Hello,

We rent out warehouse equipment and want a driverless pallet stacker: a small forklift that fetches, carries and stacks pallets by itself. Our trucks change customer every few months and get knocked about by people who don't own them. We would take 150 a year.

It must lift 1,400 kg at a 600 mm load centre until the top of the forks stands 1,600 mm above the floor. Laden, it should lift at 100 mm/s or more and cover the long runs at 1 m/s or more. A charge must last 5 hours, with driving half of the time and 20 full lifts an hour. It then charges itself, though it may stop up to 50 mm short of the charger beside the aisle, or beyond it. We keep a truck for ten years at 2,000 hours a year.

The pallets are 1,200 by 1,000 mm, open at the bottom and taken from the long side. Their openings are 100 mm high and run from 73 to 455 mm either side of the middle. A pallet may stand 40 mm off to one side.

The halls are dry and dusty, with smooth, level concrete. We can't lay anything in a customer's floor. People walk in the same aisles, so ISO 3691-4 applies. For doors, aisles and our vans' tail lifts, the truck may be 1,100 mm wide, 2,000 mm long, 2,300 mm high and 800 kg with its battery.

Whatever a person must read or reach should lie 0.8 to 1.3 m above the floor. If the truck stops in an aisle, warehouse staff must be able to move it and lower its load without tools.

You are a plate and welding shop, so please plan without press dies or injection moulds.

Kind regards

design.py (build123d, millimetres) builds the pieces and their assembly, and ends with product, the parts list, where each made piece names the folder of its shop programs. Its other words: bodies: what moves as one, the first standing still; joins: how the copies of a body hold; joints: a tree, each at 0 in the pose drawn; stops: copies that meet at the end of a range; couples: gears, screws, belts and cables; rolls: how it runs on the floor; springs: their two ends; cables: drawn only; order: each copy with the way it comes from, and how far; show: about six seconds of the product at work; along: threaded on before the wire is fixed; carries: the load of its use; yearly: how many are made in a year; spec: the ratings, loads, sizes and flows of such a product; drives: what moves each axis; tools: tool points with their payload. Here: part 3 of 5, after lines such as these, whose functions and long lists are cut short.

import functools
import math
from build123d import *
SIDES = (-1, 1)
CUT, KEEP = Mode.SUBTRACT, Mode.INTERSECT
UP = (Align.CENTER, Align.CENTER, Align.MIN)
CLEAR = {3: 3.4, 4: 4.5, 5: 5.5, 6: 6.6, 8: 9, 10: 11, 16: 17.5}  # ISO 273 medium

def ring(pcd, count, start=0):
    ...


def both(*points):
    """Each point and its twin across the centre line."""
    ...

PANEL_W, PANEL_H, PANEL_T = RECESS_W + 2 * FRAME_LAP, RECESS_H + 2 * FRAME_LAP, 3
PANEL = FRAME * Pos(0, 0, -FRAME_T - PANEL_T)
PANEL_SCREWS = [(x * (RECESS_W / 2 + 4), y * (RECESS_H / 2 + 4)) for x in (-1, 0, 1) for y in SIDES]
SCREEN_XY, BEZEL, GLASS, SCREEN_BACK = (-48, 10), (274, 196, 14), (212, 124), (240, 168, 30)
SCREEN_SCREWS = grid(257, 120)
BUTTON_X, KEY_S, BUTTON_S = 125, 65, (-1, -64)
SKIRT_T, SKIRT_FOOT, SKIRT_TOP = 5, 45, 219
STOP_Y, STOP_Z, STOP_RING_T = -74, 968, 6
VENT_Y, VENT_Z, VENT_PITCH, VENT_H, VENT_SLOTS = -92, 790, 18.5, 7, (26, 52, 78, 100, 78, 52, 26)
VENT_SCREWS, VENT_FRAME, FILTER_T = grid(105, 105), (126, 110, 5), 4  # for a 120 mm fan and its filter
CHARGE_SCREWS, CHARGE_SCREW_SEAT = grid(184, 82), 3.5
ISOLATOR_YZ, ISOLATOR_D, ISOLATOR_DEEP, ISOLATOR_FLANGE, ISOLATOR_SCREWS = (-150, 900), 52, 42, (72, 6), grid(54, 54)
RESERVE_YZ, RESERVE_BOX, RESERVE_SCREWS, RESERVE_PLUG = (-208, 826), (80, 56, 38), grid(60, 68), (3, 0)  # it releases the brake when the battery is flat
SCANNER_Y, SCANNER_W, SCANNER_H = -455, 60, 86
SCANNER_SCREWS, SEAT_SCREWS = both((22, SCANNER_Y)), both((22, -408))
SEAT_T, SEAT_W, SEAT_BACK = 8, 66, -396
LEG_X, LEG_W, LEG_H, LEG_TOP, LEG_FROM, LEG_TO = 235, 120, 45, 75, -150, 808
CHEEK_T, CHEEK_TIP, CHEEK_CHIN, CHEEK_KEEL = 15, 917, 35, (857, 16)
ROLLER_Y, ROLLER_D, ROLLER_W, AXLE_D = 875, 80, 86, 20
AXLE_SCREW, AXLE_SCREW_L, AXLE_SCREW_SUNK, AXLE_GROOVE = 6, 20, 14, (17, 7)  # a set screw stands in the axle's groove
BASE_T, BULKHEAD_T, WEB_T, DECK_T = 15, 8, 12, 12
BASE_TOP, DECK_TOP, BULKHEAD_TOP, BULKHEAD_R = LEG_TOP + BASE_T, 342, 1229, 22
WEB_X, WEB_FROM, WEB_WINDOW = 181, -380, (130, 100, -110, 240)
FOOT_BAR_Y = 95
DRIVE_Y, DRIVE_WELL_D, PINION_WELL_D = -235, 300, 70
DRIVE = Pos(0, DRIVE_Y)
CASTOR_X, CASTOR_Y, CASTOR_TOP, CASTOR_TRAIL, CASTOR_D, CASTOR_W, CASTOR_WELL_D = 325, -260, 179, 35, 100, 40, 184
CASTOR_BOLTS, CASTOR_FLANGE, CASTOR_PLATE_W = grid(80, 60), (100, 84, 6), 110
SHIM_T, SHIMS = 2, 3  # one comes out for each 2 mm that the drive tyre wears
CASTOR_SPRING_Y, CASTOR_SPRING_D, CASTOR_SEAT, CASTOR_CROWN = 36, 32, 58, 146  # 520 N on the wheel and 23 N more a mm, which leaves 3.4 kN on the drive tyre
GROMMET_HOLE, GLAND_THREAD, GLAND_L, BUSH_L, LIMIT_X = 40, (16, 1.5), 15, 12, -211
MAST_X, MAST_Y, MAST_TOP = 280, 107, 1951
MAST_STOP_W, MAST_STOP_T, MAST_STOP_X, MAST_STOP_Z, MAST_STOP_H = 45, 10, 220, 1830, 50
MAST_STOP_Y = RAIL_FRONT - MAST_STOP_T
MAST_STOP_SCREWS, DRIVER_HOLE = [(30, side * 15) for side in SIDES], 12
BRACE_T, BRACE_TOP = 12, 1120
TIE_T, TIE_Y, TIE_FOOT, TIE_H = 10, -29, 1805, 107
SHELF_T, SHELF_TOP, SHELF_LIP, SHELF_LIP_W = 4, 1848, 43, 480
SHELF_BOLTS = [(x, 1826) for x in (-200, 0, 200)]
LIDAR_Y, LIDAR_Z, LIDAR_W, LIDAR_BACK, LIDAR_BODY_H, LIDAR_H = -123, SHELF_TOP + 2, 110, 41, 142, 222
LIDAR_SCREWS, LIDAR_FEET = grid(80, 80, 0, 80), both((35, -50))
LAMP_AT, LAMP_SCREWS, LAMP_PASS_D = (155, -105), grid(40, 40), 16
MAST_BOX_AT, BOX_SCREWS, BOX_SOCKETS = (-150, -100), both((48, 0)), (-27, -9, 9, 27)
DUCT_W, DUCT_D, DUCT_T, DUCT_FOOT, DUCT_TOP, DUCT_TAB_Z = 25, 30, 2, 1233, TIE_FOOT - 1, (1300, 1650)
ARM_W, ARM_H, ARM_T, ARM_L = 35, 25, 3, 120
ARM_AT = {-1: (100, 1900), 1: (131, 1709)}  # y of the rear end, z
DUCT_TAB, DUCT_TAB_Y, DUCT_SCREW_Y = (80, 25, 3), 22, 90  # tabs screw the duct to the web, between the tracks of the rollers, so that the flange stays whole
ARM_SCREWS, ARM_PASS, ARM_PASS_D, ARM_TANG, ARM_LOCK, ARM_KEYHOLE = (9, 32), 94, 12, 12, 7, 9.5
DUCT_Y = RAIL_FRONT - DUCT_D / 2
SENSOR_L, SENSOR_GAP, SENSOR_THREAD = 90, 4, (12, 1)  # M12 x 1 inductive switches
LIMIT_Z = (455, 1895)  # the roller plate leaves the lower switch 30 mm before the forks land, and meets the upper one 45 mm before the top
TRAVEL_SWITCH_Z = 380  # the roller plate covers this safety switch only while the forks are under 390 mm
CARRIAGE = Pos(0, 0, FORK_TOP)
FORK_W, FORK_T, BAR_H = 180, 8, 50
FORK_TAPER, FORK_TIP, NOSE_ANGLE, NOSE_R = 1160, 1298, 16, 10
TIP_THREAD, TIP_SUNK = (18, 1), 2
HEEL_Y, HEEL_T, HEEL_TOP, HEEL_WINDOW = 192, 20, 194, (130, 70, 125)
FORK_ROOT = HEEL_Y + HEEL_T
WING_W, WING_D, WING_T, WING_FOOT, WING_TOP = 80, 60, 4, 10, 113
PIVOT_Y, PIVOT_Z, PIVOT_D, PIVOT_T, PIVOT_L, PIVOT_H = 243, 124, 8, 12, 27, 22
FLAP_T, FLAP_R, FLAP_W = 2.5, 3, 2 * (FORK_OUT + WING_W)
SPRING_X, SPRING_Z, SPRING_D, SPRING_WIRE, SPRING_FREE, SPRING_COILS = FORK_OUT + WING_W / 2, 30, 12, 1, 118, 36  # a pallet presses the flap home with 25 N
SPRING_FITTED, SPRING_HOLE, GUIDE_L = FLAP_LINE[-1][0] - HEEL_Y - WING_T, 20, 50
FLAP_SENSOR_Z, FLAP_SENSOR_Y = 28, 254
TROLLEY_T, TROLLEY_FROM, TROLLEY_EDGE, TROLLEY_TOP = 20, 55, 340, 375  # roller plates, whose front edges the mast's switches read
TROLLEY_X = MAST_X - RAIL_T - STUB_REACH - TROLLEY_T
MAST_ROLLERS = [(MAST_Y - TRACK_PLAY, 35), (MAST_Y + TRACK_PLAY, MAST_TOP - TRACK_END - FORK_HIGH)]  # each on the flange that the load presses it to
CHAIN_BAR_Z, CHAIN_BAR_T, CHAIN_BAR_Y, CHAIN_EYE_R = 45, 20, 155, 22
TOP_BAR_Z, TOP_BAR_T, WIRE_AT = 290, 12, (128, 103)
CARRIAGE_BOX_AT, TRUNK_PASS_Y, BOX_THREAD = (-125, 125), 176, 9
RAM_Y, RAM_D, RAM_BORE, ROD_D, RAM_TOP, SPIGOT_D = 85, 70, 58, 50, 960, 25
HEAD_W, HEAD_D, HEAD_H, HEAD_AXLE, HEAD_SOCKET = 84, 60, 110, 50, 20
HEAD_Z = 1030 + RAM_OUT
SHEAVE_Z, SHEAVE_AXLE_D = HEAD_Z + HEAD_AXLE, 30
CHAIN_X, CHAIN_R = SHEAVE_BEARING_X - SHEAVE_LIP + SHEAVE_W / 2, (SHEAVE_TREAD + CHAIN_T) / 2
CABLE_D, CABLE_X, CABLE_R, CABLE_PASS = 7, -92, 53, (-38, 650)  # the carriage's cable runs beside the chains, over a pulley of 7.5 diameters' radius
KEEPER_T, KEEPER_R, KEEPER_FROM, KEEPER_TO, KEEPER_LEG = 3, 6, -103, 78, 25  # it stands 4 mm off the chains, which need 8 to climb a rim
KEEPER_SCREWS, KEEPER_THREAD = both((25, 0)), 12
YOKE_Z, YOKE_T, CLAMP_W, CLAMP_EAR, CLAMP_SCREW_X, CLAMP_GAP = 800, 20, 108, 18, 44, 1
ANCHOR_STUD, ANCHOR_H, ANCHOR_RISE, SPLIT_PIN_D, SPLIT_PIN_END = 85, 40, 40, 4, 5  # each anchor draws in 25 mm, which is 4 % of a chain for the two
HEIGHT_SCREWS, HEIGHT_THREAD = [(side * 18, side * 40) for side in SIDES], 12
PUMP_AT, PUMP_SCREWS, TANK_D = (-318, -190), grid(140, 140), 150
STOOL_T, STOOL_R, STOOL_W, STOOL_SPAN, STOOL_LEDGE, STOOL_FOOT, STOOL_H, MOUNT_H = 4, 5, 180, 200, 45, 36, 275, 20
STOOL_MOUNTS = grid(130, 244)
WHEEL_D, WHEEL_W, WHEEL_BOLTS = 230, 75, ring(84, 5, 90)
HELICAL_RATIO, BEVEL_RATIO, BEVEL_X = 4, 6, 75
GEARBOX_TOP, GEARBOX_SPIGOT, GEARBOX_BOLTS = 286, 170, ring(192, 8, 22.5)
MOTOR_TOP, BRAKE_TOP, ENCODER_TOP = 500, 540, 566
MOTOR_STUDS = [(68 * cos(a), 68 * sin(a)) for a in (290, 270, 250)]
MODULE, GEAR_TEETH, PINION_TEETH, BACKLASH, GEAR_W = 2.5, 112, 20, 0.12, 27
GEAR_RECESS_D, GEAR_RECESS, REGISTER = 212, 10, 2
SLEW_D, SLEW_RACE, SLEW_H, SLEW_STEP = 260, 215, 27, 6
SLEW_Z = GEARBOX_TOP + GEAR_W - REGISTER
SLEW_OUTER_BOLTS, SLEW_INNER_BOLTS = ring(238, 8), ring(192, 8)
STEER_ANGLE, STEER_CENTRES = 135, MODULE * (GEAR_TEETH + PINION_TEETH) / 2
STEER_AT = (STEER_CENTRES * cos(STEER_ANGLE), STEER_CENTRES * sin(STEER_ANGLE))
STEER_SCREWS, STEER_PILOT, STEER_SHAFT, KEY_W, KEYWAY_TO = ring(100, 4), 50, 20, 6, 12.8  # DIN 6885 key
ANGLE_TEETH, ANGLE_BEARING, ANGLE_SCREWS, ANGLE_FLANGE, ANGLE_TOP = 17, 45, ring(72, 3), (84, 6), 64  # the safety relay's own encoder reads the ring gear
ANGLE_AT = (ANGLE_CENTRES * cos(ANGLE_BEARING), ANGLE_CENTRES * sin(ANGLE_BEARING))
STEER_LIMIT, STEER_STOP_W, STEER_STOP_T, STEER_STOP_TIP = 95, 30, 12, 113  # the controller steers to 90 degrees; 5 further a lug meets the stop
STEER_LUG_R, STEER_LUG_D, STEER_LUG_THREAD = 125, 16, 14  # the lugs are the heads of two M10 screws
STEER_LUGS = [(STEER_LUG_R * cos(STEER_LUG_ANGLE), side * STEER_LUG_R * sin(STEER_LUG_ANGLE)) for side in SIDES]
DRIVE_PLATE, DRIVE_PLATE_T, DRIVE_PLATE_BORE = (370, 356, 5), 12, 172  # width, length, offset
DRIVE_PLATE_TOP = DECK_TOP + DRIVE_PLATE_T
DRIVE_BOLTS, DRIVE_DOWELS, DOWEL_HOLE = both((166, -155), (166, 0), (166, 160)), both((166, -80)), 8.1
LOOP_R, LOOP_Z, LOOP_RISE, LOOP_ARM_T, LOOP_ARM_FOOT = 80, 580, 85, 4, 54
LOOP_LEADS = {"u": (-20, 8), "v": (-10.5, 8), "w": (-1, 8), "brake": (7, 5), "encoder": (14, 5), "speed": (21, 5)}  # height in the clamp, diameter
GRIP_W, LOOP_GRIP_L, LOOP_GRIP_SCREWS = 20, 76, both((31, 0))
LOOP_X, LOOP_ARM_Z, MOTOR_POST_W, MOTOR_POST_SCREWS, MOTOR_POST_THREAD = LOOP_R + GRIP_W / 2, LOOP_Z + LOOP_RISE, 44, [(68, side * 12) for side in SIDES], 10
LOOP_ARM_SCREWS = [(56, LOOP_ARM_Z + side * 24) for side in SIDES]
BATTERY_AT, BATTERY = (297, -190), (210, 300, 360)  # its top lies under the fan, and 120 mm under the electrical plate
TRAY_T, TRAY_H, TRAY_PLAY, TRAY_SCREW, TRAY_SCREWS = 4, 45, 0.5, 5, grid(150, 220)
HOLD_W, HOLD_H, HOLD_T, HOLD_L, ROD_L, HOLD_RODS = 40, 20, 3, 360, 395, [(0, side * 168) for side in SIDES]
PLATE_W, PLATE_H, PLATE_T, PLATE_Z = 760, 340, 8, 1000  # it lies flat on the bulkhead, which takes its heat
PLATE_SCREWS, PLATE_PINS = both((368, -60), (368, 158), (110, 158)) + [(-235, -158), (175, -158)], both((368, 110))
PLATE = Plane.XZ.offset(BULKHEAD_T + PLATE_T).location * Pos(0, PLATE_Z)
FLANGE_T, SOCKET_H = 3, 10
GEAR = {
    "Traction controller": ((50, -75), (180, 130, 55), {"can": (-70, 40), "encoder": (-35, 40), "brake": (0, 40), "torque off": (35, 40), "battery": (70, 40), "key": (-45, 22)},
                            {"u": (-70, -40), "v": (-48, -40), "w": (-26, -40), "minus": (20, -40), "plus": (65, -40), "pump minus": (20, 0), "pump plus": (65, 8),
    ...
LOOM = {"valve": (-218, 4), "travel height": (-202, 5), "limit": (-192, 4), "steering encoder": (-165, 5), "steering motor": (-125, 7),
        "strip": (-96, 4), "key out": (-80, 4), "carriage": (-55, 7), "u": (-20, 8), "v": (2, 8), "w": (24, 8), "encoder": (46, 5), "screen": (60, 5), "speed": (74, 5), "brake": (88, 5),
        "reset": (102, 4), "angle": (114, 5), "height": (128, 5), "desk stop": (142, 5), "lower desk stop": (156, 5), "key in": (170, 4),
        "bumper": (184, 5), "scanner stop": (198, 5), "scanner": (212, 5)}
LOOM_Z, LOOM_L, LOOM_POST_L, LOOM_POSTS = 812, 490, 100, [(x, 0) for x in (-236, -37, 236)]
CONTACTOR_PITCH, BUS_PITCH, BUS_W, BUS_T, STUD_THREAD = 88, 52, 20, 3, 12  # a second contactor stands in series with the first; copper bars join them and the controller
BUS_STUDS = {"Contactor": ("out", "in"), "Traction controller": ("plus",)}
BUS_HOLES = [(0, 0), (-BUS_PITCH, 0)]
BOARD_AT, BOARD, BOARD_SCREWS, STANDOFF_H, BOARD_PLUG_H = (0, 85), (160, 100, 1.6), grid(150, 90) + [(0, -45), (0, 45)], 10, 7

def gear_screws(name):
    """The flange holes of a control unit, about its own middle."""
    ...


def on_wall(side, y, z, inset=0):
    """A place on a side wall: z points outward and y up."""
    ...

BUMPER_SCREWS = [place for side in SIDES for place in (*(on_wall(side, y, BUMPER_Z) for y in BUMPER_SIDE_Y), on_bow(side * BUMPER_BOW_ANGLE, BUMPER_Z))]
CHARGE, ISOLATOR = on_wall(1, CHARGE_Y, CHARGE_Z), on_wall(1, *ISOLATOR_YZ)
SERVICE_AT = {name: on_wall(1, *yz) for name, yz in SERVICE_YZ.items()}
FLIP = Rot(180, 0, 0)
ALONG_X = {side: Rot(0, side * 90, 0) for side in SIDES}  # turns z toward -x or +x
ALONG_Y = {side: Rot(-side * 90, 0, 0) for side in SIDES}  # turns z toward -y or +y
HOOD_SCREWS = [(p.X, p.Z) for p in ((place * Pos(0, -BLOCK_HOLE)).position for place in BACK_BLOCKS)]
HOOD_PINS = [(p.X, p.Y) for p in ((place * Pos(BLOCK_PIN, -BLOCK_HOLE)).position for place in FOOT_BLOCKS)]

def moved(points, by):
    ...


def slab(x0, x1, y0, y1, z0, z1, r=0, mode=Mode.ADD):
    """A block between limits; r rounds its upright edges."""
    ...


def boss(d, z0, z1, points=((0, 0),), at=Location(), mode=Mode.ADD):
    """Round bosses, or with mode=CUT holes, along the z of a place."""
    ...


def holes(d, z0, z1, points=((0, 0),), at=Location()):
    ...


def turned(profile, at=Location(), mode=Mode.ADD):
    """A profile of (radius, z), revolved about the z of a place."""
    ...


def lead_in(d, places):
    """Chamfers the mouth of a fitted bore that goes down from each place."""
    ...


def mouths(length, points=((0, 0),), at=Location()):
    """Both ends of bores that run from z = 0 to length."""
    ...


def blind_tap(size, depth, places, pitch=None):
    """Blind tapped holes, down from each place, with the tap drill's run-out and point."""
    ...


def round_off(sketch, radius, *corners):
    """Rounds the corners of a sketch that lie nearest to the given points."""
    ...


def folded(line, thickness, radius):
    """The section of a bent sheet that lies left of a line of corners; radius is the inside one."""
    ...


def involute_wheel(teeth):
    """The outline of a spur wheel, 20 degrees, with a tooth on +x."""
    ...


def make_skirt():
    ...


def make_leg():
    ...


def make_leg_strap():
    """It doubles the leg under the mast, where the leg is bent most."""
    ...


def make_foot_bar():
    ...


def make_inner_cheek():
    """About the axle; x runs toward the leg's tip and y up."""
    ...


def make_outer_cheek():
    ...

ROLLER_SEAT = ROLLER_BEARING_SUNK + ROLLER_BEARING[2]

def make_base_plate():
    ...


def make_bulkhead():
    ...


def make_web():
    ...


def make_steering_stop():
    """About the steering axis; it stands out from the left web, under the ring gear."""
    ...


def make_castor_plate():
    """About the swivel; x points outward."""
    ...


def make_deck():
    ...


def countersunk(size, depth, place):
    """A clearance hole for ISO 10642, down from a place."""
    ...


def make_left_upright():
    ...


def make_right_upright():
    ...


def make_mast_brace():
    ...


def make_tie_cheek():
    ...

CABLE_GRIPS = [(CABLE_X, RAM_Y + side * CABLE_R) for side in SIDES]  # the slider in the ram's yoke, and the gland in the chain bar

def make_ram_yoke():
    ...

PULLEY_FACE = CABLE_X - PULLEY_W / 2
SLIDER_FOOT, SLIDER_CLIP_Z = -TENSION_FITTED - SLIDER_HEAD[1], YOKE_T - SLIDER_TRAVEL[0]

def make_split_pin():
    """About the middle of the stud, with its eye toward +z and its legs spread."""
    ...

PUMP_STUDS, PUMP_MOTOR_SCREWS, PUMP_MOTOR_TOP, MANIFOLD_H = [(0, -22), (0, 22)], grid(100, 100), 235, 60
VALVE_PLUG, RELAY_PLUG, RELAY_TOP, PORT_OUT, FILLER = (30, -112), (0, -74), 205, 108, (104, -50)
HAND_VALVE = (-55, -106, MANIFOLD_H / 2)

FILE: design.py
def make_pump_manifold():
    """z = 0 is the top of its legs."""
    with BuildPart() as part:
        slab(-82, 82, -82, 82, 0, MANIFOLD_H, 8)
        boss(22, 82, PORT_OUT, at=Pos(0, 0, MANIFOLD_H / 2) * ALONG_X[1])  # pressure port G3/8
        holes(8, 40, PORT_OUT, at=Pos(0, 0, MANIFOLD_H / 2) * ALONG_X[1])
        boss(38, 82, 132, [(30, MANIFOLD_H / 2)], Plane.XZ.location)  # proportional lowering valve
        boss(12, MANIFOLD_H / 2, MANIFOLD_H, [VALVE_PLUG])
        boss(22, 82, -HAND_VALVE[1], [(-20, MANIFOLD_H / 2), HAND_VALVE[::2]], Plane.XZ.location)  # relief valve, cable-pulled lowering valve
        boss(24, 82, 117, at=Pos(0, FILLER[1], MANIFOLD_H / 2) * ALONG_X[1])  # filler elbow with its breather cap
        boss(20, MANIFOLD_H / 2, MANIFOLD_H, [FILLER])
        boss(32, MANIFOLD_H, MANIFOLD_H + 16, [FILLER])
        boss(TANK_D - 6, -15, 0)  # the tank's spigot
        boss(50, -70, -15)  # gear pump
        boss(16, -225, -70)  # suction pipe
        boss(44, -240, -225)  # strainer
        holes(8, 0, 18, PUMP_SCREWS)
        holes(6, MANIFOLD_H - 14, MANIFOLD_H, PUMP_MOTOR_SCREWS)
    return part.part


def make_pump_motor():
    with BuildPart() as part:
        turned([(0, MANIFOLD_H), (62, MANIFOLD_H), (62, MANIFOLD_H + 12), (57, MANIFOLD_H + 14), (57, PUMP_MOTOR_TOP - 8), (50, PUMP_MOTOR_TOP), (0, PUMP_MOTOR_TOP)])
        boss(16, PUMP_MOTOR_TOP, PUMP_MOTOR_TOP + 14, PUMP_STUDS)
        boss(44, 140, RELAY_TOP, [RELAY_PLUG])  # start relay
        slab(-62, 62, -62, 62, MANIFOLD_H, MANIFOLD_H + 10, 10)
        holes(CLEAR[6], MANIFOLD_H, MANIFOLD_H + 10, PUMP_MOTOR_SCREWS)
    return part.part


def make_oil_tank():
    with BuildPart() as part:
        with BuildSketch(Plane.XZ) as section:
            Polygon((0, -255), (TANK_D / 2, -255), (TANK_D / 2, 0), (TANK_D / 2 - 3, 0), (TANK_D / 2 - 3, -252), (0, -252), align=None)
            round_off(section, 18, (TANK_D / 2, -255))
            round_off(section, 15, (TANK_D / 2 - 3, -252))
        revolve(axis=Axis.Z)
    return part.part


# ================================================================ drive unit; z is the height above the floor
AXLE = Pos(0, 0, WHEEL_D / 2) * ALONG_X[1]
BEVEL_SHAFT = Pos(BEVEL_X, 0)
HELICAL_Z, HELICAL_W = 243, 18
HELICAL_R = BEVEL_X * HELICAL_RATIO / (HELICAL_RATIO + 1)


def make_gearbox_case():
    with BuildPart() as part:
        boss(GEAR_RECESS_D, GEARBOX_TOP - 18, GEARBOX_TOP)
        boss(GEARBOX_SPIGOT - 0.05, GEARBOX_TOP, GEARBOX_TOP + 6)
        with BuildSketch(Plane.XY.offset(HELICAL_Z - 7)):
            Circle(45)
            with Locations((BEVEL_X, 0)):
                Circle(HELICAL_R + 8)
            Polygon((-14, -43), (BEVEL_X - 21, -64), (BEVEL_X - 21, 64), (-14, 43), align=None)
        extrude(amount=GEARBOX_TOP - 18 - HELICAL_Z + 7)
        with BuildSketch(Plane.XY.offset(150)):
            with Locations((BEVEL_X + 2, 0)):
                RectangleRounded(64, 96, 22)
        extrude(amount=HELICAL_Z - 7 - 150)
        turned([(0, 22), (42, 22), (46, 43), (70, 43), (75, 48), (75, 106), (68, 113), (30, 113), (26, 118), (0, 118)], AXLE)
        turned([(0, 22), (31, 22), (31, 30), (34, 30), (34, 49), (68, 49), (68, 93), (34, 93), (34, 112), (0, 112)], AXLE, CUT)
        holes(2 * HELICAL_R + 4, HELICAL_Z - 2, HELICAL_Z + HELICAL_W + 2, at=BEVEL_SHAFT)
        holes(30.1, 160, HELICAL_Z, at=BEVEL_SHAFT)
        holes(36, HELICAL_Z - 2, GEARBOX_TOP + 6)
        holes(8, GEARBOX_TOP - 16, GEARBOX_TOP, GEARBOX_BOLTS)
    return part.part


def make_wheel_shaft():
    """With the crown wheel, whose teeth are not drawn; z runs along the axle."""
    with BuildPart() as part:
        turned([(0, -2), (27.97, -2), (27.97, 8), (55, 8), (55, 21), (20, 21), (20, 52), (45, 52), (45, 56), (60, 56), (60, 63), (45, 67), (20, 67), (20, 111), (0, 111)])
        holes(10, 8, 21, WHEEL_BOLTS)
    return part.part


def make_bevel_shaft():
    with BuildPart() as part:
        turned([(0, 162), (8, 162), (11.5, 176), (11.5, 184), (15, 184), (15, HELICAL_Z), (HELICAL_R - 0.1, HELICAL_Z), (HELICAL_R - 0.1, HELICAL_Z + HELICAL_W), (0, HELICAL_Z + HELICAL_W)])
    return part.part


def make_traction_stator():
    foot = GEARBOX_TOP + 6
    with BuildPart() as part:
        turned([(0, foot), (80, foot), (80, foot + 10), (69, foot + 12), (69, MOTOR_TOP - 14), (82, MOTOR_TOP - 12), (82, MOTOR_TOP), (0, MOTOR_TOP)])
        with Locations((0, 0, foot + 10)):
            with PolarLocations(73, 18):
                Box(12, 4, MOTOR_TOP - foot - 20, align=UP)
        turned([(0, foot), (11, foot), (11, foot + 3), (23.5, foot + 3), (23.5, foot + 17), (52, foot + 17), (52, foot + 24), (38, foot + 34), (38, MOTOR_TOP - 34),
                (52, MOTOR_TOP - 24), (52, MOTOR_TOP - 17), (23.5, MOTOR_TOP - 17), (23.5, MOTOR_TOP - 3), (11, MOTOR_TOP - 3), (11, MOTOR_TOP), (0, MOTOR_TOP)], mode=CUT)
        boss(14, MOTOR_TOP, MOTOR_TOP + 16, MOTOR_STUDS)
        holes(6, MOTOR_TOP - MOTOR_POST_THREAD, MOTOR_TOP, MOTOR_POST_SCREWS)
    return part.part


def make_traction_rotor():
    """With the helical pinion below and the brake disc above."""
    pinion, shaft = BEVEL_X - HELICAL_R, 9.97
    with BuildPart() as part:
        turned([(0, HELICAL_Z), (pinion, HELICAL_Z), (pinion, HELICAL_Z + HELICAL_W + 1), (shaft, HELICAL_Z + HELICAL_W + 1), (shaft, GEARBOX_TOP + 23.1), (14, GEARBOX_TOP + 23.1),
                (14, GEARBOX_TOP + 42), (37.5, GEARBOX_TOP + 42), (37.5, MOTOR_TOP - 36), (14, MOTOR_TOP - 36), (14, MOTOR_TOP - 17.1), (shaft, MOTOR_TOP - 17.1), (shaft, MOTOR_TOP + 1),
                (44, MOTOR_TOP + 1), (44, MOTOR_TOP + 9), (shaft, MOTOR_TOP + 9), (shaft, BRAKE_TOP - 2), (5, BRAKE_TOP - 2), (5, BRAKE_TOP + 15), (0, BRAKE_TOP + 15)])
    return part.part


BRAKE_PLUG, ENCODER_PLUGS = (0, 42), {"encoder": (9, -6), "speed": (-9, 6)}


def make_brake():
    with BuildPart() as part:
        turned([(46, MOTOR_TOP), (55, MOTOR_TOP), (55, BRAKE_TOP - 2), (53, BRAKE_TOP), (12, BRAKE_TOP), (12, MOTOR_TOP + 9.3), (46, MOTOR_TOP + 9.3)])
        boss(10, BRAKE_TOP, BRAKE_TOP + 6, ring(90, 3))
        boss(11, BRAKE_TOP, BRAKE_TOP + SOCKET_H, [BRAKE_PLUG])
    return part.part

def make_traction_encoder():
    with BuildPart() as part:
        turned([(5.05, BRAKE_TOP), (29, BRAKE_TOP), (29, ENCODER_TOP - 3), (26, ENCODER_TOP), (0, ENCODER_TOP), (0, BRAKE_TOP + 16), (5.05, BRAKE_TOP + 16)])
        boss(12, ENCODER_TOP, ENCODER_TOP + SOCKET_H, ENCODER_PLUGS.values())
    return part.part


def make_drive_rim():
    r, w = WHEEL_D / 2 - 20, WHEEL_W / 2
    with BuildPart() as part:
        turned([(28, -2), (r - 14, -2), (r - 9, -w), (r, -w), (r, w), (r - 9, w), (r - 14, 8), (28, 8)])
        holes(CLEAR[10], -2, 8, WHEEL_BOLTS)
    return part.part


def make_drive_tyre():
    r, w = WHEEL_D / 2, WHEEL_W / 2
    with BuildPart() as part:
        turned([(r - 20, -w), (r - 5, -w), (r, 5 - w), (r, w - 5), (r - 5, w), (r - 20, w)])
    return part.part


# ================================================================ steering
def make_ring_gear():
    with BuildPart() as part:
        extrude(involute_wheel(GEAR_TEETH), GEAR_W, dir=(0, 0, 1))
        holes(GEARBOX_SPIGOT, 0, GEAR_W)
        holes(GEAR_RECESS_D, GEAR_W - GEAR_RECESS, GEAR_W)
        holes(SLEW_D, GEAR_W - REGISTER, GEAR_W)
        lead_in(SLEW_D, [Pos(0, 0, GEAR_W)])
        lead_in(GEARBOX_SPIGOT, [FLIP])
        holes(CLEAR[8], 0, GEAR_W, GEARBOX_BOLTS)
        holes(8, 0, GEAR_W, SLEW_OUTER_BOLTS)
        blind_tap(10, STEER_LUG_THREAD, [Pos(x, y) * FLIP for x, y in STEER_LUGS])
    return part.part


def make_pinion():
    with BuildPart() as part:
        extrude(involute_wheel(PINION_TEETH), GEAR_W, dir=(0, 0, 1))
        holes(STEER_SHAFT, 0, GEAR_W)
        lead_in(STEER_SHAFT, mouths(GEAR_W))
        slab(0, KEYWAY_TO, -KEY_W / 2, KEY_W / 2, 0, GEAR_W, mode=CUT)
    return part.part


def make_slewing_outer():
    r, race = SLEW_D / 2 - 0.03, SLEW_RACE / 2 + 0.05
    with BuildPart() as part:
        turned([(race, 0), (r - 0.5, 0), (r, 0.5), (r, SLEW_H), (race, SLEW_H), (race, 20), (race + 3, 17), (race, 14)])
        holes(CLEAR[8], 0, SLEW_H, SLEW_OUTER_BOLTS)
        holes(14, SLEW_H - 9, SLEW_H, SLEW_OUTER_BOLTS)
    return part.part


def make_slewing_inner():
    bore, race, top = DRIVE_PLATE_BORE / 2, SLEW_RACE / 2 - 0.03, SLEW_H + SLEW_STEP
    with BuildPart() as part:
        turned([(bore, SLEW_STEP), (race, SLEW_STEP), (race, 14), (race + 3, 17), (race, 20), (race, top - 0.5), (race - 0.5, top), (bore, top)])
        holes(8, top - 20, top, SLEW_INNER_BOLTS)
    return part.part


def make_drive_plate():
    """About the steering axis."""
    w, length, shift = DRIVE_PLATE
    with BuildPart() as part:
        slab(-w / 2, w / 2, shift - length / 2, shift + length / 2, 0, DRIVE_PLATE_T, 15)
        holes(DRIVE_PLATE_BORE, 0, DRIVE_PLATE_T)
        holes(SLEW_RACE, 0, REGISTER)
        holes(STEER_PILOT, 0, DRIVE_PLATE_T, [STEER_AT, ANGLE_AT])
        lead_in(SLEW_RACE, [FLIP])
        lead_in(STEER_PILOT, [Pos(*at, DRIVE_PLATE_T) for at in (STEER_AT, ANGLE_AT)])
        holes(CLEAR[8], 0, DRIVE_PLATE_T, SLEW_INNER_BOLTS)
        holes(CLEAR[10], 0, DRIVE_PLATE_T, DRIVE_BOLTS)
        holes(DOWEL_HOLE, 0, DRIVE_PLATE_T, DRIVE_DOWELS)
        holes(6, 0, DRIVE_PLATE_T, moved(STEER_SCREWS, STEER_AT))
        holes(5, 0, DRIVE_PLATE_T, moved(ANGLE_SCREWS, ANGLE_AT))
    return part.part


STEER_TOP, STEER_PLUGS = 205, both((14, 0))


def make_steering_motor():
    """z = 0 is its flange."""
    with BuildPart() as part:
        with BuildSketch():
            RectangleRounded(86, 86, 8, rotation=45)
        extrude(amount=10)
        turned([(0, -34), (19, -34), (19, -11), (STEER_PILOT / 2 - 1, -11), (STEER_PILOT / 2 - 0.02, -10), (STEER_PILOT / 2 - 0.02, 0), (40, 0), (40, 80), (36, 84), (0, 84)])
        slab(-30, 30, -30, 30, 84, STEER_TOP - 30, 7)
        boss(56, STEER_TOP - 30, STEER_TOP)  # absolute encoder
        boss(14, STEER_TOP, STEER_TOP + SOCKET_H, STEER_PLUGS)
        holes(26.1, -34, 20)
        holes(CLEAR[6], 0, 10, STEER_SCREWS)
    return part.part


def make_steering_shaft():
    """z = 0 is the pinion's underside."""
    r = STEER_SHAFT / 2 - 0.015
    with BuildPart() as part:
        turned([(0, 1), (r - 0.5, 1), (r, 1.5), (r, GEAR_W), (13, GEAR_W), (13, DRIVE_PLATE_TOP - GEARBOX_TOP + 19.9), (0, DRIVE_PLATE_TOP - GEARBOX_TOP + 19.9)])
        slab(KEYWAY_TO - KEY_W - 0.3, STEER_SHAFT, -KEY_W / 2, KEY_W / 2, 4, 24, mode=CUT)
        holes(8, 0, 20)
    return part.part


def make_key():
    with BuildPart() as part:
        slab(KEYWAY_TO - KEY_W - 0.3, KEYWAY_TO - 0.3, -KEY_W / 2, KEY_W / 2, 4, 24)
    return part.part


def make_angle_encoder():
    """z = 0 is its flange."""
    (d, t), pilot = ANGLE_FLANGE, STEER_PILOT / 2 - 0.02
    with BuildPart() as part:
        turned([(0, -34), (15, -34), (15, -11), (pilot - 1, -11), (pilot, -10), (pilot, 0), (d / 2, 0), (d / 2, t), (29, t), (29, ANGLE_TOP - 3), (26, ANGLE_TOP), (0, ANGLE_TOP)])
        boss(14, ANGLE_TOP, ANGLE_TOP + SOCKET_H)
        holes(12.1, -34, 10)
        holes(CLEAR[5], 0, t, ANGLE_SCREWS)
    return part.part


def make_angle_pinion():
    """With the encoder's shaft; z = 0 is the encoder's flange."""
    foot = GEARBOX_TOP + 5 - DRIVE_PLATE_TOP
    with BuildPart() as part:
        extrude(Pos(0, 0, foot) * involute_wheel(ANGLE_TEETH), 14, dir=(0, 0, 1))
        boss(20, foot, -34.1)
        boss(12, foot, 9.9)
    return part.part


def make_motor_post():
    """About the steering axis; it stands on the motor and carries the loop's first clamp. z is the height above the floor."""
    line = [(LOOP_X + LOOP_ARM_T - 36, MOTOR_TOP), (LOOP_X + LOOP_ARM_T, MOTOR_TOP), (LOOP_X + LOOP_ARM_T, LOOP_Z + LOOP_GRIP_L / 2)]
    with BuildPart() as part:
        extrude(Plane.XZ * folded(line, LOOP_ARM_T, LOOP_ARM_T), MOTOR_POST_W / 2, both=True)
        holes(CLEAR[6], MOTOR_TOP, MOTOR_TOP + LOOP_ARM_T, MOTOR_POST_SCREWS)
        holes(CLEAR[5], LOOP_X, LOOP_X + LOOP_ARM_T, LOOP_GRIP_SCREWS, Pos(0, 0, LOOP_Z) * ALONG_X[1])
    return part.part


def make_loop_arm():
    """It stands out from the bulkhead and carries the loop's second clamp; z = 0 is its middle."""
    outside = LOOP_X + LOOP_ARM_T
    with BuildPart() as part:
        extrude(folded([(outside, DRIVE_Y - 14), (outside, -BULKHEAD_T), (outside - LOOP_ARM_FOOT, -BULKHEAD_T)], LOOP_ARM_T, LOOP_ARM_T), LOOP_GRIP_L / 2, both=True)
        holes(CLEAR[5], LOOP_X, outside, LOOP_GRIP_SCREWS, DRIVE * ALONG_X[1])
        holes(CLEAR[6], BULKHEAD_T, BULKHEAD_T + LOOP_ARM_T, moved(LOOP_ARM_SCREWS, (0, -LOOP_ARM_Z)), Plane.XZ.location)
    return part.part


def lead_clamp(length, leads, screws, hole):
    """Two bars with a rubber lining, tightened on leads that pass along y; z = 0 is the face that it is screwed to."""
    with BuildPart() as part:
        slab(-length / 2, length / 2, -GRIP_W / 2, GRIP_W / 2, 0, GRIP_W, 2)
        for x, d in leads.values():
            holes(d + 0.1, -GRIP_W, GRIP_W, at=Pos(x, 0, GRIP_W / 2) * ALONG_Y[1])
        holes(hole, 0, GRIP_W, screws)
    return part.part


def make_loop_clamp():
    return lead_clamp(LOOP_GRIP_L, LOOP_LEADS, LOOP_GRIP_SCREWS, 5)


# ================================================================ battery and control gear
BATTERY_SOCKETS = {"plus": (43, 54), "minus": (43, 19), "can": (-65, 60), "charge plus": (45, -16), "charge minus": (45, -48)}


def make_battery_tray():
    w, length = BATTERY[0] / 2 + TRAY_PLAY + TRAY_T, BATTERY[1] / 2
    with BuildPart() as part:
        extrude(Plane.XZ * folded([(-w, TRAY_H), (-w, 0), (w, 0), (w, TRAY_H)], TRAY_T, TRAY_T), length, both=True)
        for point in TRAY_SCREWS:
            countersunk(TRAY_SCREW, TRAY_T, Pos(*point, TRAY_T))
    return part.part


def make_battery():
    w, length, h = BATTERY
    with BuildPart() as part:
        slab(-w / 2, w / 2, -length / 2, length / 2, 0, h, 8)
        chamfer(part.edges().group_by(Axis.Z)[0], 5)
        for side in SIDES:  # hand holds
            slab(-50, 50, side * length / 2 - 12, side * length / 2 + 12, h - 75, h - 45, mode=CUT)
        slab(26, 60, 2, 72, h, h + 20, 3)  # two-pole plug, 350 A
        boss(18, h, h + 20, [BATTERY_SOCKETS[name] for name in ("can", "charge plus", "charge minus")])
    return part.part


def make_battery_clamp():
    with BuildPart() as part:
        with BuildSketch(Plane.XZ):
            Rectangle(HOLD_W, HOLD_H, align=(Align.CENTER, Align.MIN))
            with Locations((0, HOLD_T)):
                Rectangle(HOLD_W - 2 * HOLD_T, HOLD_H, align=(Align.CENTER, Align.MIN), mode=CUT)
        extrude(amount=HOLD_L / 2, both=True)
        holes(CLEAR[8], 0, HOLD_T, HOLD_RODS)
    return part.part


UNIT_SCREWS = [p for name in GEAR for p in moved(gear_screws(name), GEAR[name][0])] + moved(moved(gear_screws("Contactor"), GEAR["Contactor"][0]), (-CONTACTOR_PITCH, 0))


def make_electrical_plate():
    """z = 0 is the face that carries the units."""
    with BuildPart() as part:
        slab(-PLATE_W / 2, PLATE_W / 2, -PLATE_H / 2, PLATE_H / 2, -PLATE_T, 0, 8)
        holes(CLEAR[6], -PLATE_T, 0, PLATE_SCREWS)
        holes(8.5, -PLATE_T, 0, PLATE_PINS)
        holes(4, -PLATE_T, 0, UNIT_SCREWS)
        holes(3, -PLATE_T, 0, moved(BOARD_SCREWS, BOARD_AT))
    return part.part


def control_unit(name, fins=0, aerials=False):
    """A bought control unit: flange, case, sockets and studs."""
    _, (w, h, t), sockets, studs = GEAR[name]
    with BuildPart() as part:
        slab(-w / 2, w / 2, -h / 2 - 12, h / 2 + 12, 0, FLANGE_T, 3)
        slab(-w / 2, w / 2, -h / 2, h / 2, FLANGE_T, t, 5)
        for k in range(fins):
            for side in SIDES:
                slab(side * w / 2 - 5, side * w / 2 + 5, -h / 2 + 8, h / 2 - 8, 8 + 8 * k, 12 + 8 * k, mode=CUT)
        for d, points in ((15, sockets), (18, studs)):
            if points:
                boss(d, t, t + SOCKET_H, points.values())
        if aerials:
            boss(10, h / 2, h / 2 + 60, both((22, -t + 10)), ALONG_Y[1])
        holes(CLEAR[4], 0, FLANGE_T, gear_screws(name))
        for stud in BUS_STUDS.get(name, ()):
            holes(8, t + SOCKET_H - STUD_THREAD, t + SOCKET_H, [studs[stud]])
    return part.part


def make_bus_bar():
    with BuildPart() as part:
        slab(-BUS_PITCH - BUS_W / 2, BUS_W / 2, -BUS_W / 2, BUS_W / 2, 0, BUS_T, 3)
        holes(CLEAR[8], 0, BUS_T, BUS_HOLES)
    return part.part


def make_loom_clamp():
    return lead_clamp(LOOM_L, LOOM, LOOM_POSTS, CLEAR[6])


def make_loom_post():
    with BuildPart() as part:
        hexagon(13, 0, LOOM_POST_L)
        boss(6, -BULKHEAD_T, 0)
        holes(6, LOOM_POST_L - 14, LOOM_POST_L)
    return part.part


def make_interface_board():
    w, h, t = BOARD
    with BuildPart() as part:
        slab(-w / 2, w / 2, -h / 2, h / 2, 0, t)
        holes(3.2, 0, t, BOARD_SCREWS)
    return part.part


# ================================================================ standard parts
@functools.cache
def sleeve(bore, outside, length):
    with BuildPart() as part:
        boss(outside, 0, length)
        holes(bore, 0, length)
    return part.part


def hexagon(flats, z0, z1, mode=Mode.ADD):
    with BuildSketch(Plane.XY.offset(z0)) as outline:
        RegularPolygon(flats / 2, 6, major_radius=False)
    extrude(outline.sketch, z1 - z0, mode=mode)


def shank(d, length):
    return [(0, -length), (d / 2 - 0.4, -length), (d / 2, 0.4 - length)]


@functools.cache
def cap_screw(d, length):
    """ISO 4762."""
    head, key = {3: (5.5, 2.5), 4: (7, 3), 5: (8.5, 4), 6: (10, 5), 8: (13, 6), 10: (16, 8)}[d]
    with BuildPart() as part:
        turned([*shank(d, length), (d / 2, 0), (head / 2, 0), (head / 2, 0.9 * d), (0.45 * head, d), (0, d)])
        hexagon(key, 0.45 * d, d, CUT)
    return part.part


@functools.cache
def button_screw(d, length):
    """ISO 7380."""
    head, high, key = {4: (7.6, 2.2, 2.5), 5: (9.5, 2.75, 3), 6: (10.5, 3.3, 4)}[d]
    with BuildPart() as part:
        turned([*shank(d, length), (d / 2, 0), (head / 2, 0), (head / 2, 0.15 * high), (0.43 * head, 0.55 * high), (0.26 * head, high), (0, high)])
        hexagon(key, 0.35 * high, high, CUT)
    return part.part


def make_hood_screw():
    """A button screw with its captive washer."""
    with BuildPart() as part:
        boss(18, 0, 1.6)
        with Locations((0, 0, 1.6)):
            add(button_screw(6, 20))
    return part.part


@functools.cache
def flat_screw(d, length):
    """ISO 10642."""
    with BuildPart() as part:
        turned([*shank(d, length), (d / 2, -0.62 * d), (1.12 * d, 0), (0, 0)])
        hexagon({4: 2.5, 5: 3, 6: 4}[d], -0.44 * d, 0, CUT)
    return part.part


@functools.cache
def set_screw(d, length):
    """ISO 4026."""
    with BuildPart() as part:
        turned([*shank(d, length), (d / 2, 0), (0, 0)])
        hexagon(d / 2, -0.7 * d, 0, CUT)
    return part.part


@functools.cache
def pin(d, length):
    """From z = 0 up."""
    with BuildPart() as part:
        boss(d, 0, length)
        chamfer(part.edges().filter_by(GeomType.CIRCLE), min(0.1 * d, 0.6))
    return part.part


@functools.cache
def nut(d, flats, high):
    with BuildPart() as part:
        hexagon(flats, 0, high)
        turned([(d / 2, 0), (flats / 2, 0), (0.6 * flats, 0.06 * flats), (0.6 * flats, high - 0.06 * flats), (flats / 2, high), (d / 2, high)], mode=KEEP)
    return part.part


def make_standoff():
    with BuildPart() as part:
        hexagon(5.5, 0, STANDOFF_H)
        boss(3, -5, 0)
        holes(3, STANDOFF_H - 7, STANDOFF_H)
    return part.part


def make_threaded_rod():
    with BuildPart() as part:
        boss(8, -ROD_L, 0)
    return part.part


def bush(hole, length=BUSH_L):
    """A push-in cable bush, with its flange on z = 0."""
    r = hole / 2
    with BuildPart() as part:
        turned([(r - 1, -length), (r, -length), (r, 0), (r + 1.5, 0), (r + 1.5, 1), (r - 1, 1)])
    return part.part


def make_cable_gland():
    """Tightened on the carriage's cable."""
    with BuildPart() as part:
        turned([(0, -GLAND_L), (8, -GLAND_L), (8, 20), (6, 25), (0, 25)])
        hexagon(19, 0, 3.5)
        hexagon(19, 7, 19)
        holes(CABLE_D + 0.1, -GLAND_L, 25)
    return part.part


def grommet(wall):
    r = GROMMET_HOLE / 2
    with BuildPart() as part:
        turned([(r - 4, -2.5), (r + 1, -2.5), (r + 3, 0), (r, 0), (r, wall), (r + 3, wall), (r + 1, wall + 2.5), (r - 4, wall + 2.5)])
    return part.part


# ================================================================ places
BULKHEAD = Plane.XZ.location  # z points into the body
GEAR_AT = {name: PLATE * Pos(*GEAR[name][0]) for name in GEAR}
GEAR_AT["Contactor-2"] = GEAR_AT["Contactor"] * Pos(-CONTACTOR_PITCH, 0)
BUS_AT = [GEAR_AT[name] * Pos(*GEAR["Contactor"][3]["out"], GEAR["Contactor"][1][2] + SOCKET_H) for name in ("Contactor", "Contactor-2")]
BOARD_PLACE = PLATE * Pos(*BOARD_AT, STANDOFF_H)
SWITCH_AT = [PANEL * Pos(BUTTON_X, s, PANEL_T) for s in BUTTON_S] + [on_wall(side, STOP_Y, STOP_Z, -STOP_RING_T) for side in SIDES]
KEY_AT, SCREEN_AT = PANEL * Pos(BUTTON_X, KEY_S, PANEL_T), PANEL * Pos(*SCREEN_XY, PANEL_T)
VENT_AT = {side: on_wall(side, VENT_Y, VENT_Z, SKIRT_T + VENT_FRAME[2]) * FLIP for side in SIDES}
FAN_AT = VENT_AT[1] * Pos(0, 0, FILTER_T)
RESERVE_AT = on_wall(1, *RESERVE_YZ, SKIRT_T) * FLIP
SCANNER_AT = Pos(0, SCANNER_Y, BASE_TOP + SEAT_T)
LIDAR_AT, LAMP = Pos(0, LIDAR_Y, LIDAR_Z), Pos(*LAMP_AT, SHELF_TOP - SHELF_T) * FLIP
ARM = {side: Pos(side * (MAST_X + ARM_W / 2), *ARM_AT[side]) * Rot(0, 90 - 90 * side, 0) for side in SIDES}
ARM_BUSH = Pos(ARM_T - ARM_W / 2, -ARM_PASS) * ALONG_X[1]
DUCT = Pos(MAST_X - DUCT_W / 2, DUCT_Y)
DUCT_TABS = [Plane.YZ.offset(MAST_X).location * Pos(DUCT_SCREW_Y, z) for z in DUCT_TAB_Z]
MAST_STOP_AT = [Pos(side * MAST_STOP_X, MAST_STOP_Y, MAST_STOP_Z + MAST_STOP_H / 2) * Rot(0, 90 - 90 * side, 0) for side in SIDES]
ROLLER_AT = {side: Pos(side * LEG_X, ROLLER_Y, ROLLER_D / 2) * ALONG_X[side] for side in SIDES}
ROLLER_ENDS = [ROLLER_AT[side] * end for side in SIDES for end in (Location(), FLIP)]
ROLLER_BEARINGS = [place * Pos(0, 0, ROLLER_W / 2 - ROLLER_SEAT) for place in ROLLER_ENDS]
CASTOR_AT = [Pos(side * CASTOR_X, CASTOR_Y) for side in SIDES]  # on the floor
CASTOR_TOPS, CASTOR_PLATE_Z = [place * Pos(0, 0, CASTOR_TOP) for place in CASTOR_AT], CASTOR_TOP + SHIMS * SHIM_T
CASTOR_WHEELS = [place * Pos(-CASTOR_W / 2, -CASTOR_TRAIL, CASTOR_D / 2) * ALONG_X[1] for place in CASTOR_AT]
CASTOR_SPRINGS = [place * Pos(0, CASTOR_SPRING_Y, CASTOR_SEAT) for place in CASTOR_AT]
STUB_AT = [CARRIAGE * Pos(side * (TROLLEY_X + TROLLEY_T), y, z) * ALONG_X[side] for side in SIDES for y, z in MAST_ROLLERS]
PIVOT = CARRIAGE * Pos(0, PIVOT_Y, PIVOT_Z)
SPRING_AT = [CARRIAGE * Pos(side * SPRING_X, HEEL_Y + WING_T, SPRING_Z) * ALONG_Y[1] for side in SIDES]
BOX_AT = [Pos(*MAST_BOX_AT, SHELF_TOP) * Rot(0, 0, -90), CARRIAGE * Pos(CARRIAGE_BOX_AT[0], HEEL_Y, CARRIAGE_BOX_AT[1]) * BULKHEAD * Rot(0, 0, 180)]
SENSOR_AT = [*(Pos(LIMIT_X, TROLLEY_FROM - SENSOR_GAP, z) * ALONG_Y[1] for z in LIMIT_Z), CARRIAGE * Pos(0, FLAP_SENSOR_Y, FLAP_SENSOR_Z) * ALONG_Y[1]]
TRAVEL_SWITCH = Pos(LIMIT_X, TROLLEY_FROM - SENSOR_GAP, TRAVEL_SWITCH_Z) * ALONG_Y[1]
TIP_AT = [CARRIAGE * Pos(side * LEG_X, FORK_TIP - TIP_SUNK, -FORK_T - BAR_H / 2) * ALONG_Y[1] for side in SIDES]
SHEAVE_AT = [Pos(0, RAM_Y, SHEAVE_Z) * ALONG_X[side] for side in SIDES]
ANCHOR_SEATS = [*(Pos(side * CHAIN_X, RAM_Y - CHAIN_R, YOKE_Z + YOKE_T) for side in SIDES),
                *(CARRIAGE * Pos(side * CHAIN_X, RAM_Y + CHAIN_R, CHAIN_BAR_Z + CHAIN_BAR_T) for side in SIDES)]
SPLIT_PINS = [place * Pos(0, 0, ANCHOR_RISE - ANCHOR_STUD + SPLIT_PIN_END) * ALONG_Y[1] for place in ANCHOR_SEATS]
KEEPER_AT, PULLEY_AT = Pos(0, RAM_Y, HEAD_Z + HEAD_H), SHEAVE_AT[1] * Pos(0, 0, PULLEY_FACE)
SLIDER = Pos(*CABLE_GRIPS[0], YOKE_Z)
GRIP_AT = [SLIDER * Pos(0, 0, SLIDER_FOOT) * FLIP, CARRIAGE * Pos(*CABLE_GRIPS[1], CHAIN_BAR_Z + CHAIN_BAR_T)]
STOOL = Pos(*PUMP_AT, DECK_TOP + MOUNT_H)
PUMP = STOOL * Pos(0, 0, STOOL_H)
TRAY = Pos(*BATTERY_AT, DECK_TOP)
BATTERY_TOP = TRAY * Pos(0, 0, TRAY_T + BATTERY[2])
STEER = DRIVE * Pos(*STEER_AT)
PINION = STEER * Pos(0, 0, GEARBOX_TOP) * Rot(0, 0, STEER_ANGLE + 180 / PINION_TEETH)
ANGLE = DRIVE * Pos(*ANGLE_AT, DRIVE_PLATE_TOP)
LOOP_CLAMPS = [DRIVE * Pos(LOOP_X, 0, z) * ALONG_X[-1] for z in (LOOP_Z, LOOP_ARM_Z)]
LOOM_AT = BULKHEAD * Pos(0, LOOM_Z, BULKHEAD_T + LOOM_POST_L)


def each(place, points, z=0, turn=Location()):
    return [place * Pos(x, y, z) * turn for x, y in points]


def side_plate(x):
    """A plate that was cut in y and z, from x toward +x."""
    return Plane.YZ.offset(x).location


def cheek(side, outer):
    return side_plate(side * (LEG_X + (1 if outer else -1) * (LEG_W - CHEEK_T) / 2) - CHEEK_T / 2) * Pos(ROLLER_Y, ROLLER_D / 2)


def mirrored(x, thickness):
    """The places of a pair of side plates whose inner faces stand x from the centre line."""
    return [side_plate(-x - thickness), side_plate(x)]


# name: standard, shape, places; a fastener goes in along the z of its place.
# The truck shakes, so every screw in a metal thread is set with medium threadlocker.
# Grooved pins hold by three ridges along the half that sits in the reamed hole, which are not drawn
FASTENERS = {
    "Vent screw": ("ISO4762 M4x8", lambda: cap_screw(4, 8), each(VENT_AT[-1], VENT_SCREWS, 4)),
    "Fan screw": ("ISO4762 M4x12", lambda: cap_screw(4, 12), each(FAN_AT, VENT_SCREWS, 4)),
    "Bumper screw": ("ISO4762 M5x12", lambda: cap_screw(5, 12), [place * Pos(0, 0, -SKIRT_T) * FLIP for place in BUMPER_SCREWS]),
    "Charging screw": ("ISO4762 M5x10", lambda: cap_screw(5, 10), each(CHARGE, CHARGE_SCREWS, CHARGE_SCREW_SEAT)),
    "Isolator screw": ("ISO4762 M5x12", lambda: cap_screw(5, 12), each(ISOLATOR, ISOLATOR_SCREWS, ISOLATOR_FLANGE[1])),
    "Reserve screw": ("ISO4762 M5x8", lambda: cap_screw(5, 8), each(RESERVE_AT, RESERVE_SCREWS, FLANGE_T)),
    "Scanner screw": ("ISO10642 M4x12", lambda: flat_screw(4, 12), each(Pos(0, 0, BASE_TOP), SCANNER_SCREWS, 0, FLIP)),
    "Seat screw": ("ISO4762 M5x25", lambda: cap_screw(5, 25), each(Location(), SEAT_SCREWS, LEG_TOP, FLIP)),
    "Axle screw": (f"ISO4026 M{AXLE_SCREW}x{AXLE_SCREW_L}", lambda: set_screw(AXLE_SCREW, AXLE_SCREW_L),
                   [place * Pos(0, AXLE_GROOVE[0] / 2 + AXLE_SCREW_L, (LEG_W - CHEEK_T) / 2) * ALONG_Y[1] for place in ROLLER_AT.values()]),
    "Castor screw": ("ISO4762 M8x25", lambda: cap_screw(8, 25), [p for place in CASTOR_TOPS for p in each(place, CASTOR_BOLTS, -CASTOR_FLANGE[2], FLIP)]),
    "Wheel screw": ("ISO4762 M10x20", lambda: cap_screw(10, 20), each(DRIVE * AXLE, WHEEL_BOLTS, -2, FLIP)),
    "Gearbox screw": ("ISO4762 M8x30", lambda: cap_screw(8, 30), each(DRIVE, GEARBOX_BOLTS, GEARBOX_TOP + GEAR_W - GEAR_RECESS)),
    "Steering lug": ("ISO4762 M10x12", lambda: cap_screw(10, 12), each(DRIVE, STEER_LUGS, GEARBOX_TOP, FLIP)),
    "Outer race screw": ("ISO4762 M8x35", lambda: cap_screw(8, 35), each(DRIVE, SLEW_OUTER_BOLTS, SLEW_Z + SLEW_H - 9)),
    "Inner race screw": ("ISO4762 M8x25", lambda: cap_screw(8, 25), each(DRIVE, SLEW_INNER_BOLTS, DRIVE_PLATE_TOP)),
    "Steering screw": ("ISO4762 M6x20", lambda: cap_screw(6, 20), each(STEER, STEER_SCREWS, DRIVE_PLATE_TOP + 10)),
    "Pinion screw": ("ISO4762 M8x20", lambda: cap_screw(8, 20), [PINION * Pos(0, 0, -3) * FLIP]),
    "Drive dowel": ("grooved pin ISO 8741 8 x 20", lambda: pin(8, 20), each(DRIVE, DRIVE_DOWELS, DECK_TOP - DECK_T)),
    "Drive screw": ("ISO4762 M10x25", lambda: cap_screw(10, 25), each(DRIVE, DRIVE_BOLTS, DRIVE_PLATE_TOP)),
    "Loop arm screw": ("ISO4762 M6x12", lambda: cap_screw(6, 12), each(BULKHEAD, LOOP_ARM_SCREWS, BULKHEAD_T + LOOP_ARM_T)),
    "Angle screw": ("ISO4762 M5x16", lambda: cap_screw(5, 16), each(ANGLE, ANGLE_SCREWS, ANGLE_FLANGE[1])),
    "Motor post screw": ("ISO4762 M6x12", lambda: cap_screw(6, 12), each(DRIVE, MOTOR_POST_SCREWS, MOTOR_TOP + LOOP_ARM_T)),
    "Loop clamp screw": ("ISO4762 M5x25", lambda: cap_screw(5, 25), [p for place in LOOP_CLAMPS for p in each(place, LOOP_GRIP_SCREWS, -LOOP_ARM_T, FLIP)]),
    "Loom post": (f"hexagon standoff M6 x {LOOM_POST_L}, male and female", make_loom_post, each(LOOM_AT, LOOM_POSTS, -LOOM_POST_L)),
    "Loom screw": ("ISO4762 M6x30", lambda: cap_screw(6, 30), each(LOOM_AT, LOOM_POSTS, GRIP_W)),
    "Clamp screw": ("ISO4762 M8x30", lambda: cap_screw(8, 30), [Pos(side * CLAMP_SCREW_X, RAM_Y + CLAMP_EAR, YOKE_Z + YOKE_T / 2) * ALONG_Y[1] for side in SIDES]),
    "Head set screw": ("ISO4026 M8x12", lambda: set_screw(8, 12), [Pos(0, RAM_Y + SHEAVE_AXLE_D / 2 + 12 - 0.015, SHEAVE_Z) * ALONG_Y[1],
                                                                  Pos(0, RAM_Y + SPIGOT_D / 2 + 12 - 0.03, HEAD_Z + HEAD_SOCKET / 2) * ALONG_Y[1]]),
    "Keeper screw": ("ISO4762 M6x12", lambda: cap_screw(6, 12), each(KEEPER_AT, KEEPER_SCREWS, KEEPER_T)),
    "Anchor nut": ("ISO4032 M16", lambda: nut(16, 24, 14.8), [place * Pos(0, 0, -YOKE_T) * FLIP for place in ANCHOR_SEATS]),
    "Anchor lock nut": ("ISO4032 M16", lambda: nut(16, 24, 14.8), ANCHOR_SEATS),
    "Split pin": ("split pin ISO 1234 4 x 25", make_split_pin, SPLIT_PINS),
    "Pivot pin": ("grooved pin ISO 8745 8 x 22", lambda: pin(8, 22), [PIVOT * ALONG_X[side] * Pos(0, 0, FLAP_W / 2 - 22) for side in SIDES]),

    "Spring guide": (f"grooved pin ISO 8745 8 x {GUIDE_L}", lambda: pin(8, GUIDE_L), [place * Pos(0, 0, GUIDE_L - WING_T) * FLIP for place in SPRING_AT]),
    "Sensor nut": ("ISO4035 M12x1", lambda: nut(12, 18, 6), [Pos(LIMIT_X, 0, LIMIT_Z[0]) * ALONG_Y[1], Pos(LIMIT_X, TIE_Y + TIE_T, LIMIT_Z[1]) * ALONG_Y[1],
                                                            CARRIAGE * Pos(0, FORK_ROOT, FLAP_SENSOR_Z) * ALONG_Y[1], Pos(LIMIT_X, 0, TRAVEL_SWITCH_Z) * ALONG_Y[1]]),
    "Tip nut": ("lock nut M18 x 1", lambda: nut(18, 24, 4), [place * Pos(0, 0, TIP_SUNK - FORK_T) * FLIP for place in TIP_AT]),
    "Box screw": ("ISO4762 M4x8", lambda: cap_screw(4, 8), [p for place in BOX_AT for p in each(place, BOX_SCREWS, FLANGE_T)]),
    "Encoder screw": ("ISO4762 M5x12", lambda: cap_screw(5, 12), each(Pos(*WIRE_AT, LEG_TOP), HEIGHT_SCREWS, 4)),
    "Stop screw": ("ISO4762 M8x20", lambda: cap_screw(8, 20), [p for place in MAST_STOP_AT for p in each(place * BULKHEAD, MAST_STOP_SCREWS)]),
    "Duct screw": ("ISO4762 M5x12", lambda: cap_screw(5, 12), [place * Pos(0, 0, DUCT_TAB[2]) for place in DUCT_TABS]),
    "Arm screw": ("ISO4762 M5x12", lambda: cap_screw(5, 12), [ARM[side] * Pos(ARM_T - ARM_W / 2, -back) * ALONG_X[1] for side in SIDES for back in ARM_SCREWS]),
    "Arm sensor screw": ("ISO7380 M4x8", lambda: button_screw(4, 8), [ARM[side] * Pos(0, ARM_LOCK - ARM_L, -ARM_H / 2) * FLIP for side in SIDES]),
    "Shelf screw": ("ISO4762 M8x25", lambda: cap_screw(8, 25), each(BULKHEAD, SHELF_BOLTS, -TIE_Y - TIE_T, FLIP)),
    "Shelf nut": ("ISO7040 M8", lambda: nut(8, 13, 9.2), each(BULKHEAD, SHELF_BOLTS, SHELF_T - TIE_Y)),
    "Lidar screw": ("ISO4762 M6x12", lambda: cap_screw(6, 12), each(LIDAR_AT * BULKHEAD, LIDAR_SCREWS, -LIDAR_BACK - SHELF_T, FLIP)),
    "Bracket screw": ("ISO4762 M6x16", lambda: cap_screw(6, 16), each(Location(), LIDAR_FEET, SHELF_TOP + SHELF_T)),
    "Bracket nut": ("ISO7040 M6", lambda: nut(6, 10, 7), each(Location(), LIDAR_FEET, SHELF_TOP - SHELF_T, FLIP)),
    "Lamp screw": ("ISO4762 M4x12", lambda: cap_screw(4, 12), each(LAMP, LAMP_SCREWS, -SHELF_T, FLIP)),
    "Pump screw": ("ISO4762 M8x20", lambda: cap_screw(8, 20), each(PUMP, PUMP_SCREWS, -STOOL_T, FLIP)),
    "Pump motor screw": ("ISO4762 M6x20", lambda: cap_screw(6, 20), each(PUMP, PUMP_MOTOR_SCREWS, MANIFOLD_H + 10)),
    "Stool screw": ("ISO4762 M8x12", lambda: cap_screw(8, 12), each(STOOL, STOOL_MOUNTS, STOOL_T)),
    "Tray screw": ("ISO10642 M5x12", lambda: flat_screw(5, 12), each(TRAY, TRAY_SCREWS, TRAY_T)),
    "Battery rod": (f"ROD M8x{ROD_L}", make_threaded_rod, each(TRAY, HOLD_RODS, ROD_L - DECK_T)),
    "Rod lock nut": ("ISO4032 M8", lambda: nut(8, 13, 6.8), each(TRAY, HOLD_RODS)),
    "Battery nut": ("ISO7040 M8", lambda: nut(8, 13, 9.2), each(BATTERY_TOP, HOLD_RODS, HOLD_T)),
    "Unit screw": ("ISO4762 M4x10", lambda: cap_screw(4, 10), each(PLATE, UNIT_SCREWS, FLANGE_T)),
    "Board screw": ("ISO4762 M3x6", lambda: cap_screw(3, 6), each(BOARD_PLACE, BOARD_SCREWS, BOARD[2])),
    "Bus screw": ("ISO4762 M8x12", lambda: cap_screw(8, 12), [p for place in BUS_AT for p in each(place, BUS_HOLES, BUS_T)]),
    "Plate pin": ("grooved pin ISO 8741 8 x 20", lambda: pin(8, 20), each(PLATE, PLATE_PINS, -PLATE_T - BULKHEAD_T)),
    "Plate screw": ("ISO4762 M6x16", lambda: cap_screw(6, 16), each(PLATE, PLATE_SCREWS)),
    "Panel screw": ("ISO4762 M4x12", lambda: cap_screw(4, 12), each(PANEL, PANEL_SCREWS, 0, FLIP)),
    "Screen screw": ("ISO4762 M4x10", lambda: cap_screw(4, 10), each(SCREEN_AT, SCREEN_SCREWS, -PANEL_T, FLIP)),
    "Switch nut": ("ring nut M22 x 1.5", lambda: nut(22, 27, 6), [*(place * Pos(0, 0, -PANEL_T) * FLIP for place in (KEY_AT, *SWITCH_AT[:2])),
                                                                 *(place * Pos(0, 0, -STOP_RING_T - SKIRT_T) * FLIP for place in SWITCH_AT[2:]),
                                                                 *(place * Pos(0, 0, -SKIRT_T) * FLIP for place in SERVICE_AT.values())]),
    "Hood pin": ("grooved pin ISO 8741 8 x 24", lambda: pin(8, 24), each(Location(), HOOD_PINS, DECK_TOP - DECK_T)),
    "Hood screw": ("button screw M6 x 20 with a captive 18 mm washer", make_hood_screw, each(BULKHEAD, HOOD_SCREWS, 0, FLIP)),
}


def placed(shape, places):
    return [place * shape for place in places]


def fitted(name):
    _, shape, places = FASTENERS[name]
    return placed(shape(), places)


if __name__ == "__main__":
    assembly = Compound(children=[
        Pos(0, FOOT_BAR_Y, LEG_TOP) * make_foot_bar(),  # Foot bar-1
        *placed(make_leg(), [Pos(side * LEG_X, 0, LEG_TOP) for side in SIDES]),  # Leg
        *placed(make_leg_strap(), [Pos(side * LEG_X, 0, LEG_TOP - LEG_H) for side in SIDES]),  # Leg strap
        *placed(make_inner_cheek(), [cheek(side, False) for side in SIDES]),  # Inner cheek
        *placed(make_outer_cheek(), [cheek(side, True) for side in SIDES]),  # Outer cheek
        Pos(0, 0, LEG_TOP) * make_base_plate(),  # Base plate-1
        BULKHEAD * make_bulkhead(),  # Bulkhead-1
        *placed(make_web(), mirrored(WEB_X, WEB_T)),  # Web
        DRIVE * Pos(0, 0, GEARBOX_TOP - 3 - STEER_STOP_T) * make_steering_stop(),  # Steering stop-1
        Location() * make_skirt(),  # Skirt-1
        *placed(make_castor_plate(), [CASTOR_AT[0] * Pos(0, 0, CASTOR_PLATE_Z + DECK_T) * Rot(0, 180, 0), CASTOR_AT[1] * Pos(0, 0, CASTOR_PLATE_Z)]),  # Castor plate
        Pos(0, 0, DECK_TOP - DECK_T) * make_deck(),  # Deck-1
        *placed(make_mast_brace(), mirrored(MAST_X - BRACE_T, BRACE_T)),  # Mast brace
        Pos(0, 0, YOKE_Z) * make_ram_yoke(),  # Ram yoke-1
        Pos(-MAST_X, MAST_Y) * make_left_upright(),  # Left upright-1
        Pos(MAST_X, MAST_Y) * make_right_upright(),  # Right upright-1
        *placed(make_tie_cheek(), [Pos(0, 0, TIE_FOOT) * place for place in mirrored(MAST_X - TIE_T, TIE_T)]),  # Tie cheek
